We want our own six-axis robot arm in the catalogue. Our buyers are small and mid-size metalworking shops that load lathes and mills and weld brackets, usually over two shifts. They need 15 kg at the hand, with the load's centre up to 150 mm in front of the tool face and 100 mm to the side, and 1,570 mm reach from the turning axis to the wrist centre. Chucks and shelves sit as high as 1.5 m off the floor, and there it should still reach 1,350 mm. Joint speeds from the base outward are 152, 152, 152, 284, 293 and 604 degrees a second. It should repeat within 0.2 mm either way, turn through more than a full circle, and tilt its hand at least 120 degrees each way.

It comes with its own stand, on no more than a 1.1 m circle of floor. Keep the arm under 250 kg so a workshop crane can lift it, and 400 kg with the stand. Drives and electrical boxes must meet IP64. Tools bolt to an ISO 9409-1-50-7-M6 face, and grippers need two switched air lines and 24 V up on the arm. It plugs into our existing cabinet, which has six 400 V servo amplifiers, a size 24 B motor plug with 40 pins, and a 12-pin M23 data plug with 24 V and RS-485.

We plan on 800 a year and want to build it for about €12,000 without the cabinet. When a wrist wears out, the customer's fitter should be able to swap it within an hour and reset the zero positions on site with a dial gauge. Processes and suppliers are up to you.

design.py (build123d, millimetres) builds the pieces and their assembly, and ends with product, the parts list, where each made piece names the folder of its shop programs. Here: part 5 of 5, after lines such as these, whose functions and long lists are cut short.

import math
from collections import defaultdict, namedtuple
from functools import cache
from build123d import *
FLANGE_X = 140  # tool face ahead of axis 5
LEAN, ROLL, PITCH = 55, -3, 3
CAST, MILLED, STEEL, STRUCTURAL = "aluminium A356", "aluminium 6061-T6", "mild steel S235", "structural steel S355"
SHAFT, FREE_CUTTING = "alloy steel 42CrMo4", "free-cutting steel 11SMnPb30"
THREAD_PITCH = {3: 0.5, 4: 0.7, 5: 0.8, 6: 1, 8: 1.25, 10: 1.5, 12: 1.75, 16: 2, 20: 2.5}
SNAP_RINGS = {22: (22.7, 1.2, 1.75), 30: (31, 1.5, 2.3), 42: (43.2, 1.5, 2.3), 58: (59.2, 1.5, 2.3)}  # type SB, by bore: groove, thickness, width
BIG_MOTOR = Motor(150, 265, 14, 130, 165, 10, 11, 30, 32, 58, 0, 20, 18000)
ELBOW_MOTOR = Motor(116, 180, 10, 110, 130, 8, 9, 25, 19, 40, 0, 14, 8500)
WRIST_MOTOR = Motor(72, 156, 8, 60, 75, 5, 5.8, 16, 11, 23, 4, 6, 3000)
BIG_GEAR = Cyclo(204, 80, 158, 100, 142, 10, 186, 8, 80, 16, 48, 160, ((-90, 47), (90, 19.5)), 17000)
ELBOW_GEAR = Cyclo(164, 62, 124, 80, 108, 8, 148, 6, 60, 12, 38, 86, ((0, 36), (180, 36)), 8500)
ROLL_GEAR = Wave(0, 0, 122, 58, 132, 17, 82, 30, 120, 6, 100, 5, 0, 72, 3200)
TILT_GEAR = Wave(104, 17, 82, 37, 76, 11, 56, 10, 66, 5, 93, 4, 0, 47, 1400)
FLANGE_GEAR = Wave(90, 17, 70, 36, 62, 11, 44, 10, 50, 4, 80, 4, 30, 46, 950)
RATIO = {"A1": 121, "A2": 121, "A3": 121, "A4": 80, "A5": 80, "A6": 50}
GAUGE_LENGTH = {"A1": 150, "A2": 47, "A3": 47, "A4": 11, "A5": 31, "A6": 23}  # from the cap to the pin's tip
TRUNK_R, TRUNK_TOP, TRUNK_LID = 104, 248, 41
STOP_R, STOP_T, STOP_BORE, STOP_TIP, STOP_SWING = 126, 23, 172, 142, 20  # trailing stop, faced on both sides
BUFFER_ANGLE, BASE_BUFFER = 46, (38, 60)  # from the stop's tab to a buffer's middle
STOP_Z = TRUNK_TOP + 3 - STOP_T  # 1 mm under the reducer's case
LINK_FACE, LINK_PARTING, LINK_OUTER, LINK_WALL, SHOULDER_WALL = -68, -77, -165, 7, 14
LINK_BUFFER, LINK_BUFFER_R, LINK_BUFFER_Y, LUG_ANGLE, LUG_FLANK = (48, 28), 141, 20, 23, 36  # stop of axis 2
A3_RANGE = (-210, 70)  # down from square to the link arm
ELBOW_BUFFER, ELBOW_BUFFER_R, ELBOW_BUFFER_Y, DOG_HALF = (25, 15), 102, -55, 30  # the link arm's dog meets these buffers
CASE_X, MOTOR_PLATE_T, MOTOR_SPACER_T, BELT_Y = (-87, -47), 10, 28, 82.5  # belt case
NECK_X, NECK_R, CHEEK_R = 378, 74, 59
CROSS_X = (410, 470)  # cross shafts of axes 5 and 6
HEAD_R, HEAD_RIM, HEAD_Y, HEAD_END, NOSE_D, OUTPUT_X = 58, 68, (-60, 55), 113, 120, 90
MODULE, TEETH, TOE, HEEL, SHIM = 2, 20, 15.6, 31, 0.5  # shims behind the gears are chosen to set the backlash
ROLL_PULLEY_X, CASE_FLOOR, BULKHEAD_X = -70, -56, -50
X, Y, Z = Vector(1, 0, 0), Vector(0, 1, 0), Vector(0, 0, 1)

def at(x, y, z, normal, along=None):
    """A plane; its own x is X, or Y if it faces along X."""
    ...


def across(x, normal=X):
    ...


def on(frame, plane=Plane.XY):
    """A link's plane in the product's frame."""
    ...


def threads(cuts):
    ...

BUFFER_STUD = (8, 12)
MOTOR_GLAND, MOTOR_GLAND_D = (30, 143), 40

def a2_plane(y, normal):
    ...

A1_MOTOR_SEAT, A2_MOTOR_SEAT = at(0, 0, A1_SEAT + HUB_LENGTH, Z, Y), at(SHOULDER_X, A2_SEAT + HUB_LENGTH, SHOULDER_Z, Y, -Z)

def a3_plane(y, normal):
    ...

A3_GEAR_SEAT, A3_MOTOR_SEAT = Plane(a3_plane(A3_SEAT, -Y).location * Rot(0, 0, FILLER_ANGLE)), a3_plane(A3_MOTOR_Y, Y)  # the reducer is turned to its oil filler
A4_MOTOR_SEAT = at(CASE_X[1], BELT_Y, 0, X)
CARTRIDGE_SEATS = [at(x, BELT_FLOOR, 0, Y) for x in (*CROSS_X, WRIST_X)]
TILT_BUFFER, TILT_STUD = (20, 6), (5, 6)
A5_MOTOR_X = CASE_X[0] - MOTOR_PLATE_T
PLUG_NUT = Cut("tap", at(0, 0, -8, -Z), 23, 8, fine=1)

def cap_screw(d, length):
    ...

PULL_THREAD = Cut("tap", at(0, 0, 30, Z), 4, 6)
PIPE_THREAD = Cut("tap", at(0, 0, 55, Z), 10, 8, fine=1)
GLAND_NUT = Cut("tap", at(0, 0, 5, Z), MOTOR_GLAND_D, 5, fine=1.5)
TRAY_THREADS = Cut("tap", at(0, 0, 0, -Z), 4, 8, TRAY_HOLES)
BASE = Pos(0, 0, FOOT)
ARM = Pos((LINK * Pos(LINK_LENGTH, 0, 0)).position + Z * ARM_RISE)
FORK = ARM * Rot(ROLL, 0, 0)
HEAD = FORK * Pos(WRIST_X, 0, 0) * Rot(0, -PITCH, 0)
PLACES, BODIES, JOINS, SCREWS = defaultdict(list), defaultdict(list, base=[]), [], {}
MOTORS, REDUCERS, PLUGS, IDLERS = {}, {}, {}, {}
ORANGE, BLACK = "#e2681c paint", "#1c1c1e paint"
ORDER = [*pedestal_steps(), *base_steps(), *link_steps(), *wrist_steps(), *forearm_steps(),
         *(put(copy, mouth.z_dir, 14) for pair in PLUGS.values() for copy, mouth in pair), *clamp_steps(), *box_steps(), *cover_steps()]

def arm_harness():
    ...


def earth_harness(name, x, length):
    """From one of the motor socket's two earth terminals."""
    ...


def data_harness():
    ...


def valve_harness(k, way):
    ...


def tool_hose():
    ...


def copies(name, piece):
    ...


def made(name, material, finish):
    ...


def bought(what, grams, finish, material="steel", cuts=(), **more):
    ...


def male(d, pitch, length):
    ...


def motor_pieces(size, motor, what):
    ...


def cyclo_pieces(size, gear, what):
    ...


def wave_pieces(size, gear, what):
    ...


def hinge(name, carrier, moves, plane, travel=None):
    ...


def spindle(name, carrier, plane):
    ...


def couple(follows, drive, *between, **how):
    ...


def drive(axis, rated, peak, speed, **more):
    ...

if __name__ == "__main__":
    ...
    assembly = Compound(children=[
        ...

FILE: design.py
        *copies("Screw M6x65", cap_screw(6, 65)),  # Screw M6x65
        *copies("Screw M8x25", cap_screw(8, 25)),  # Screw M8x25
        *copies("Painted screw M8x35", cap_screw(8, 35)),  # Painted screw M8x35
        *copies("Painted screw M8x80", cap_screw(8, 80)),  # Painted screw M8x80
        *copies("Screw M10x30", cap_screw(10, 30)),  # Screw M10x30
        *copies("Painted screw M10x45", cap_screw(10, 45)),  # Painted screw M10x45
        *copies("Screw M10x60", cap_screw(10, 60)),  # Screw M10x60
    ])

    GREY = "#2e2e30 paint"
    product = {
        "name": "Six-axis industrial robot arm, 15 kg payload, on a pedestal",
        "yearly": 800,
        "pieces": {
            **made("Floor disc", STEEL, "#77746f paint"), **made("Pedestal shell", STEEL, GREY), **made("Pedestal top", STEEL, GREY),
            **made("Base", CAST, ORANGE), **made("Trailing stop", STRUCTURAL, "zinc steel"),
            **made("Stop pin", SHAFT, "blackened steel"), **made("Box gasket", "rubber NBR", "black rubber"),
            **made("Drum floor", STEEL, ORANGE), **made("Box mount", STEEL, ORANGE), **made("Drum cover", STRUCTURAL, BLACK),
            **made("Motor box", CAST, BLACK), **made("Data box", CAST, BLACK), **made("Resolver board", "FR4", "green plastic"),
            **made("Column", CAST, ORANGE), **made("Left cable cover", CAST, ORANGE), **made("Right cable cover", CAST, ORANGE),
            **made("Link arm", CAST, ORANGE), **made("Forearm", CAST, ORANGE), **made("Motor plate", MILLED, ORANGE), **made("Motor spacer", MILLED, ORANGE),
            **made("Tray", "aluminium 5052-H32", "aluminium"), **made("Nut plate", STRUCTURAL, "zinc steel"),
            **{name: piece for title in ("Main pinion", "Elbow pinion", "Middle stub", "Inner stub", "Middle sleeve", "Inner sleeve") for name, piece in made(title, SHAFT, "steel").items()},
            **made("Wrist barrel", CAST, ORANGE), **made("Wrist fork", CAST, ORANGE), **made("Wrist cover", MILLED, ORANGE), **made("Wrist head", CAST, ORANGE),
            **made("Seal ring", MILLED, ORANGE), **made("Tool flange", SHAFT, "steel"), **made("Bearing cartridge", "steel C45", "blackened steel"),
            **{name: piece for title in ("Outer tube", "Middle tube", "Inner shaft", "Cross shaft", "Short cross shaft", "Hollow shaft", "Tilt shaft", "Flange shaft") for name, piece in made(title, SHAFT, "steel").items()},
            **{name: piece for title in ("Motor pulley", "Rear pulley", "Roll pulley", "Tube pulley", "Cross pulley", "Tilt pulley", "Coupling", "Spacer")
               for name, piece in made(title, FREE_CUTTING, "blackened steel").items()},
            **made("Conduit clamp", MILLED, ORANGE), **made("Loop clamp", MILLED, ORANGE), **made("Tapped clamp", MILLED, ORANGE), **made("Gauge holder", MILLED, ORANGE),
            **motor_pieces("Main", BIG_MOTOR, "AC servo motor 2.8 kW, 12 N m at standstill, 3100 rpm, with oil-tight flange, resolver, PTC thermal protector and 24 V brake 18 N m"),
            **motor_pieces("Elbow", ELBOW_MOTOR, "AC servo motor 1.4 kW, 5 N m at standstill, 3100 rpm, with resolver, PTC thermal protector and 24 V brake 8 N m"),
            **motor_pieces("Wrist", WRIST_MOTOR, "AC servo motor 0.6 kW, 1.2 N m at standstill, 6000 rpm, with resolver, PTC thermal protector and 24 V brake 1.8 N m"),
            **cyclo_pieces("Main", BIG_GEAR, "cycloidal reducer 121:1, 1100 N m, oil filled, with angular-contact main bearings"),
            **cyclo_pieces("Elbow", ELBOW_GEAR, "cycloidal reducer 121:1, 490 N m, oil filled, with angular-contact main bearings"),
            **wave_pieces("Roll", ROLL_GEAR, "strain wave reducer size 32, 80:1, sealed, with crossed-roller bearing and a splined hollow input shaft on two ball bearings"),
            **wave_pieces("Tilt", TILT_GEAR, "strain wave reducer size 25, 80:1, for oil, with crossed-roller bearing, output seal and a pilot bearing for the input shaft"),
            **wave_pieces("Flange", FLANGE_GEAR, "strain wave reducer size 20, 50:1, for oil, with crossed-roller bearing, output seal and a pilot bearing for the input shaft"),
            **{f"{kind} {bore}": bought(f"spiral bevel gear, module 2, 20 teeth, {hand} hand, case hardened and lapped, ground bore {bore} H7", 75, "steel")
               for kind, bore, hand in (("Mitre gear", 17, "right"), ("Mitre gear", 10, "left"), ("Left mitre gear", 17, "left"))},
            **{name: bought(f"toothed belt HTD {length}-5M-9", length / 28, "black rubber", "rubber CR")
               for name, length in (("A4 motor belt", 300), ("A5 motor belt", 285), ("A5 wrist belt", 500), ("A6 wrist belt", 380))},
            **{f"Bearing {number} {part}": bought(f"ball bearing {number}-{seals}", grams * share, "chrome") for part, share in (("inner", 0.3), ("outer", 0.7))
               for number, seals, grams in ((6700, "2Z", 2), (6704, "2Z", 6), (6900, "2RS C3", 10), (6903, "2RS C3", 18), (6904, "2RS C3", 37), (6806, "2RS C3", 26), (6809, "2RS C3", 40))},
            **{f"Shaft seal {size}": bought(f"shaft seal {size} FKM", grams, "black rubber", "rubber FKM") for size, grams in (("20x26x4", 2), ("20x30x5", 5), ("10x14x3", 0.5), ("45x58x7", 15))},
            **{f"Snap ring {bore}": bought(f"snap ring SB {bore} for bores", grams, "blackened steel", "spring steel", flexible=True) for bore, grams in zip(SNAP_RINGS, (1, 2.3, 3.3, 4.6))},
            "Circlip": bought("snap ring SW 10 for shafts", 0.4, "blackened steel", "spring steel", flexible=True),
            **{f"Shim {bore}": bought(f"shim ring {bore}, in steps of 0.05 about 0.5", grams, "steel") for bore, grams in ((10, 0.2), (17, 0.4))},
            "Key": bought("parallel key DIN 6885 A 3x3x8", 0.5, "steel"), "Long key": bought("parallel key DIN 6885 A 3x3x14", 0.9, "steel"),
            "Set screw": {"bought": "ISO4026 M5x5", "finish": "blackened steel"}, "End washer": bought("hardened washer 4.3x21x1.5", 4, "blackened steel"),
            "Washer M10": {"bought": "ISO7089 M10", "finish": "blackened steel"}, "Painted washer M10": {"bought": "ISO7089 M10", "finish": ORANGE},
            "Lip seal": bought("shaft seal 80x90x5 NBR", 10, "black rubber", "rubber NBR"),
            "Neck cap": bought("sealing cap 52x8 NBR", 25, "black rubber", "rubber NBR"),
            "Oil plug": bought("screw plug DIN 908 M10x1 with sealing ring", 8, "zinc steel", threads=male(10, 1, 7)),
            "Filler plug": bought("taper screw plug DIN 906 M16x1.5 with thread sealant", 10, "zinc steel", threads=male(16, 1.5, 8)),
            "Motor O-ring": {"bought": f"ORING {BIG_MOTOR.pilot}x2", "material": "rubber NBR"},
            "Earth bar": bought("earth terminal bar, six screw clamps to 4 mm2", 75, "brass", "brass"),
            "Oil pipe": bought("extension nipple M10x1, 55 long, with sealing ring", 55, ORANGE, threads=male(10, 1, 7) + threads([PIPE_THREAD])),
            "Case cap": bought("blanking plug 20 NBR", 3, "black rubber", "rubber NBR"),
            **{f"Gauge cartridge {length}": bought(f"zero gauge cartridge with sprung pin and cap, {length} long", 20 + length / 3, ORANGE, threads=male(10, 1.5, 5)) for length in GAUGE_LENGTH.values()},
            **{name: bought(f"polyurethane stop buffer {d}x{height}, 90 Shore A, with M{stud} stud", grams, "black rubber", "TPU", threads=male(stud, THREAD_PITCH[stud], reach))
               for name, (d, height), (stud, reach), grams in (("Base buffer", BASE_BUFFER, BUFFER_STUD, 100), ("Large buffer", LINK_BUFFER, BUFFER_STUD, 85),
                                                              ("Small buffer", ELBOW_BUFFER, BUFFER_STUD, 20), ("Tilt buffer", TILT_BUFFER, TILT_STUD, 6))},
            "Motor gland": bought("EMC cable gland M40x1.5 for six screened cables, IP66", 190, "nickel", "brass", threads=male(MOTOR_GLAND_D, 1.5, 12)),
            "Gland nut": bought("toothed EMC lock nut M40x1.5", 25, "nickel", "brass", [GLAND_NUT]),
            "Small gland": bought("EMC cable gland M12x1.5 for 3 to 6.5, IP68", 14, "nickel", "brass", threads=male(12, 1.5, 6)),
            "Blind plug": bought("blind plug M20x1.5 with seal", 5, "black plastic", "PA6", threads=male(20, 1.5, 8)),
            "Earth lock washer": bought("serrated lock washer DIN 6798 A 5.3", 0.3, "zinc steel"),
            **{f"Idler {part}": bought("eccentric belt tension roller 26x10, throw 6, with sealed ball bearings", grams, "steel") for part, grams in (("hub", 12), ("roller", 16))},
            **{f"Idler spacer {length}": bought(f"spacer sleeve 4.3x10x{length}", length / 2, "zinc steel") for length in (5, 20)},
            "Cartridge O-ring": {"bought": "ORING 42x2", "material": "rubber NBR"},
            "Glide tape": bought("self-adhesive polyamide glide tape 290x2", 630, "black plastic", "PA6"),
            "Grommet": bought("slit cable grommet for a hole of 44", 6, "black rubber", "rubber NBR"),
            "Tie mount": bought("screw-on cable tie mount", 2, "black plastic", "PA6"),
            "Motor plug": bought("M23 cable plug", 90, "nickel", "brass", [PLUG_NUT]),
            "Motor socket": bought("heavy-duty bulkhead socket, size 24 B, 46 ways with 40 pins and a leading earth contact, 16 A 500 V", 330, "grey paint", "aluminium"),
            "Round socket": bought("M23 panel socket, 12 pins", 55, "nickel", "brass", threads=male(20, 1.5, 14)),
            "Air coupling": bought("air coupling plug M16x1.5 with stop cock and push-in fitting", 160, "nickel", "brass", threads=male(16, 1.5, 14)),
            "Terminal box": bought("terminal box 100x110x58 with glands, IP65", 380, "#c9ccc8 plastic", "PC", [TRAY_THREADS]),
            "Valve block": bought("two 5/2 solenoid valves 24 V 2 W on a manifold, with pressure regulator", 680, "#7d7d82 paint", "aluminium", [TRAY_THREADS]),
            "Foot bolt": {"bought": "ISO4017 M20x50", "finish": "blackened steel"}, "Foot washer": {"bought": "ISO7089 M20", "finish": "blackened steel"},
            "Foot pin": {"bought": "ISO2338 10x24"}, "Plate pin": {"bought": "ISO2338 5x16"}, "Levelling stud": {"bought": "ROD M16x50"},
            "Foot diamond pin": bought("shouldered dowel pin, hardened and ground, shank 8 p6 x 14, diamond head 9.92 x 10", 9, "steel"),
            "Cheek pin": bought("pull-out dowel pin ISO 8735 6x30, with M4 thread and air flat", 6, "steel", cuts=[PULL_THREAD]),
            "Diamond pin": bought("pull-out locating pin 6 m6 x 30, diamond end 5.96 x 10, with M4 thread", 5, "steel", cuts=[PULL_THREAD]),
            **SCREWS},
        "bodies": BODIES,
        "joins": JOINS,
        "joints": [
            hinge("A1", "base", "column", on(BASE, at(0, 0, TRUNK_TOP + 45, Z)), [-185, 185]),
            hinge("A2", "column", "link arm", on(BASE, a2_plane(LINK_FACE + 45, Y)), [LEAN - 55, LEAN + 115]),
            hinge("A3", "link arm", "forearm", on(ARM, a3_plane(LINK_FACE + 35, Y)), [end - LEAN for end in A3_RANGE]),
            hinge("A4", "forearm", "fork", on(ARM, across(NECK_X - 20)), [-350 - ROLL, 350 - ROLL]),
            hinge("A5", "fork", "head", on(HEAD, at(0, 0, 0, Y)), [PITCH - 135, PITCH + 135]),
            hinge("A6", "head", "flange", on(HEAD, across(OUTPUT_X - 16)), [-350, 350]),
            hinge("trailing stop", "base", "trailing stop", on(BASE, at(0, 0, STOP_Z, Z)), [-STOP_SWING, STOP_SWING]),
            spindle("A1 rotor", "column", on(BASE, A1_MOTOR_SEAT)), spindle("A2 rotor", "column", on(BASE, A2_MOTOR_SEAT)), spindle("A3 rotor", "forearm", on(ARM, A3_MOTOR_SEAT)),
            spindle("A4 tube", "forearm", on(ARM, across(BULKHEAD_X))), spindle("A4 rotor", "forearm", on(ARM, A4_MOTOR_SEAT)),
            spindle("A5 input", "head", on(HEAD, at(0, 0, 0, Y))), spindle("A5 cross", "fork", on(FORK, CARTRIDGE_SEATS[0])),
            spindle("A5 tube", "fork", on(FORK, across(NECK_X))), spindle("A5 rotor", "forearm", on(ARM, at(A5_MOTOR_X, BELT_Y, 0, X))),
            spindle("A6 input", "head", on(HEAD, across(HEEL))), spindle("A6 hollow", "head", on(FORK, CARTRIDGE_SEATS[2])),
            spindle("A6 cross", "fork", on(FORK, CARTRIDGE_SEATS[1])), spindle("A6 rotor", "fork", on(FORK, across(CROSS_X[1] - HEEL))),
            *(spindle(f"{axis} idler", "fork", seat) for axis, seat in IDLERS.items())],
        "couples": [
            *(couple(follower, axis, *REDUCERS[axis][:2], ratio=way * RATIO[axis], unit=True) for follower, axis, way in
              (("A1 rotor", "A1", 1), ("A2 rotor", "A2", -1), ("A3 rotor", "A3", 1), ("A4 tube", "A4", -1), ("A5 input", "A5", 1), ("A6 input", "A6", -1))),
            couple("A4 rotor", "A4 tube", "Motor pulley-2", "Roll pulley-1", belt="A4 motor belt-1"),
            couple("A5 cross", "A5 input", "Cross pulley-2", "Tilt pulley-1", belt="A5 wrist belt-1"),
            couple("A5 tube", "A5 cross", "Left mitre gear 17-1", "Mitre gear 17-1", ratio=1),
            couple("A5 rotor", "A5 tube", "Motor pulley-1", "Rear pulley-1", belt="A5 motor belt-1"),
            couple("A6 hollow", "A6 input", "Mitre gear 17-3", "Mitre gear 10-2", ratio=-1),
            couple("A6 cross", "A6 hollow", "Cross pulley-1", "Tube pulley-1", belt="A6 wrist belt-1"),
            couple("A6 rotor", "A6 cross", "Mitre gear 10-1", "Mitre gear 17-2", ratio=1),
            *(couple(f"{axis} idler", f"{axis} cross", f"Idler roller-{k}", f"Cross pulley-{k}", belt=f"{axis} wrist belt-1", crossed=True) for k, axis in enumerate(IDLERS, 1))],
        "followers": [{"joint": "trailing stop", "between": ["Stop pin-1", "Column-1"], "pushed": True}],
        # the buffers of axes 2, 3 and 5 lie beyond the controller's ranges
        "stops": [{"joint": "trailing stop", "at": angle, "between": ["Trailing stop-1", f"Base buffer-{k}"]} for k, angle in ((1, -STOP_SWING), (2, STOP_SWING))],
        "drives": [drive("A1", 1100, 2700, 152), drive("A2", 1100, 2700, 152), drive("A3", 480, 1100, 152),
                   drive("A4", 90, 250, 284), drive("A5", 70, 170, 293, **{"with": "A4"}), drive("A6", 33, 73, 604, **{"with": "A4"})],
        "tools": [{"on": "Tool flange-1", "at": on(HEAD, across(FLANGE_X)).origin, "payload_kg": 15}],
        "harnesses": [arm_harness(), earth_harness("mount", -50, 170), earth_harness("box", 50, 70), data_harness(), valve_harness(1, -1), valve_harness(2, 1)],
        "cables": [tool_hose()],
        "order": ORDER,
        "show": [{"move": {"A1": -50, "A2": 90, "A3": -50, "A5": 53}, "seconds": 1.5},
                 {"move": {"A2": 105, "A3": -55, "A5": 43, "A6": 90}, "seconds": 0.7},
                 {"move": {"A1": 30, "A2": 55, "A3": -70, "A4": 90, "A5": -60}, "seconds": 1.3},
                 {"move": {"A1": 90, "A2": 110, "A3": -95, "A4": 180, "A5": -72, "A6": -180}, "seconds": 1.3},
                 {"move": {"A1": 0, "A2": 0, "A3": 0, "A4": 0, "A5": 0, "A6": 0}, "seconds": 1.7}],
        "stands": False,
        "mounted": ["Floor disc-1"],
        "spec": {"grams": 222000 + 138000},
    }
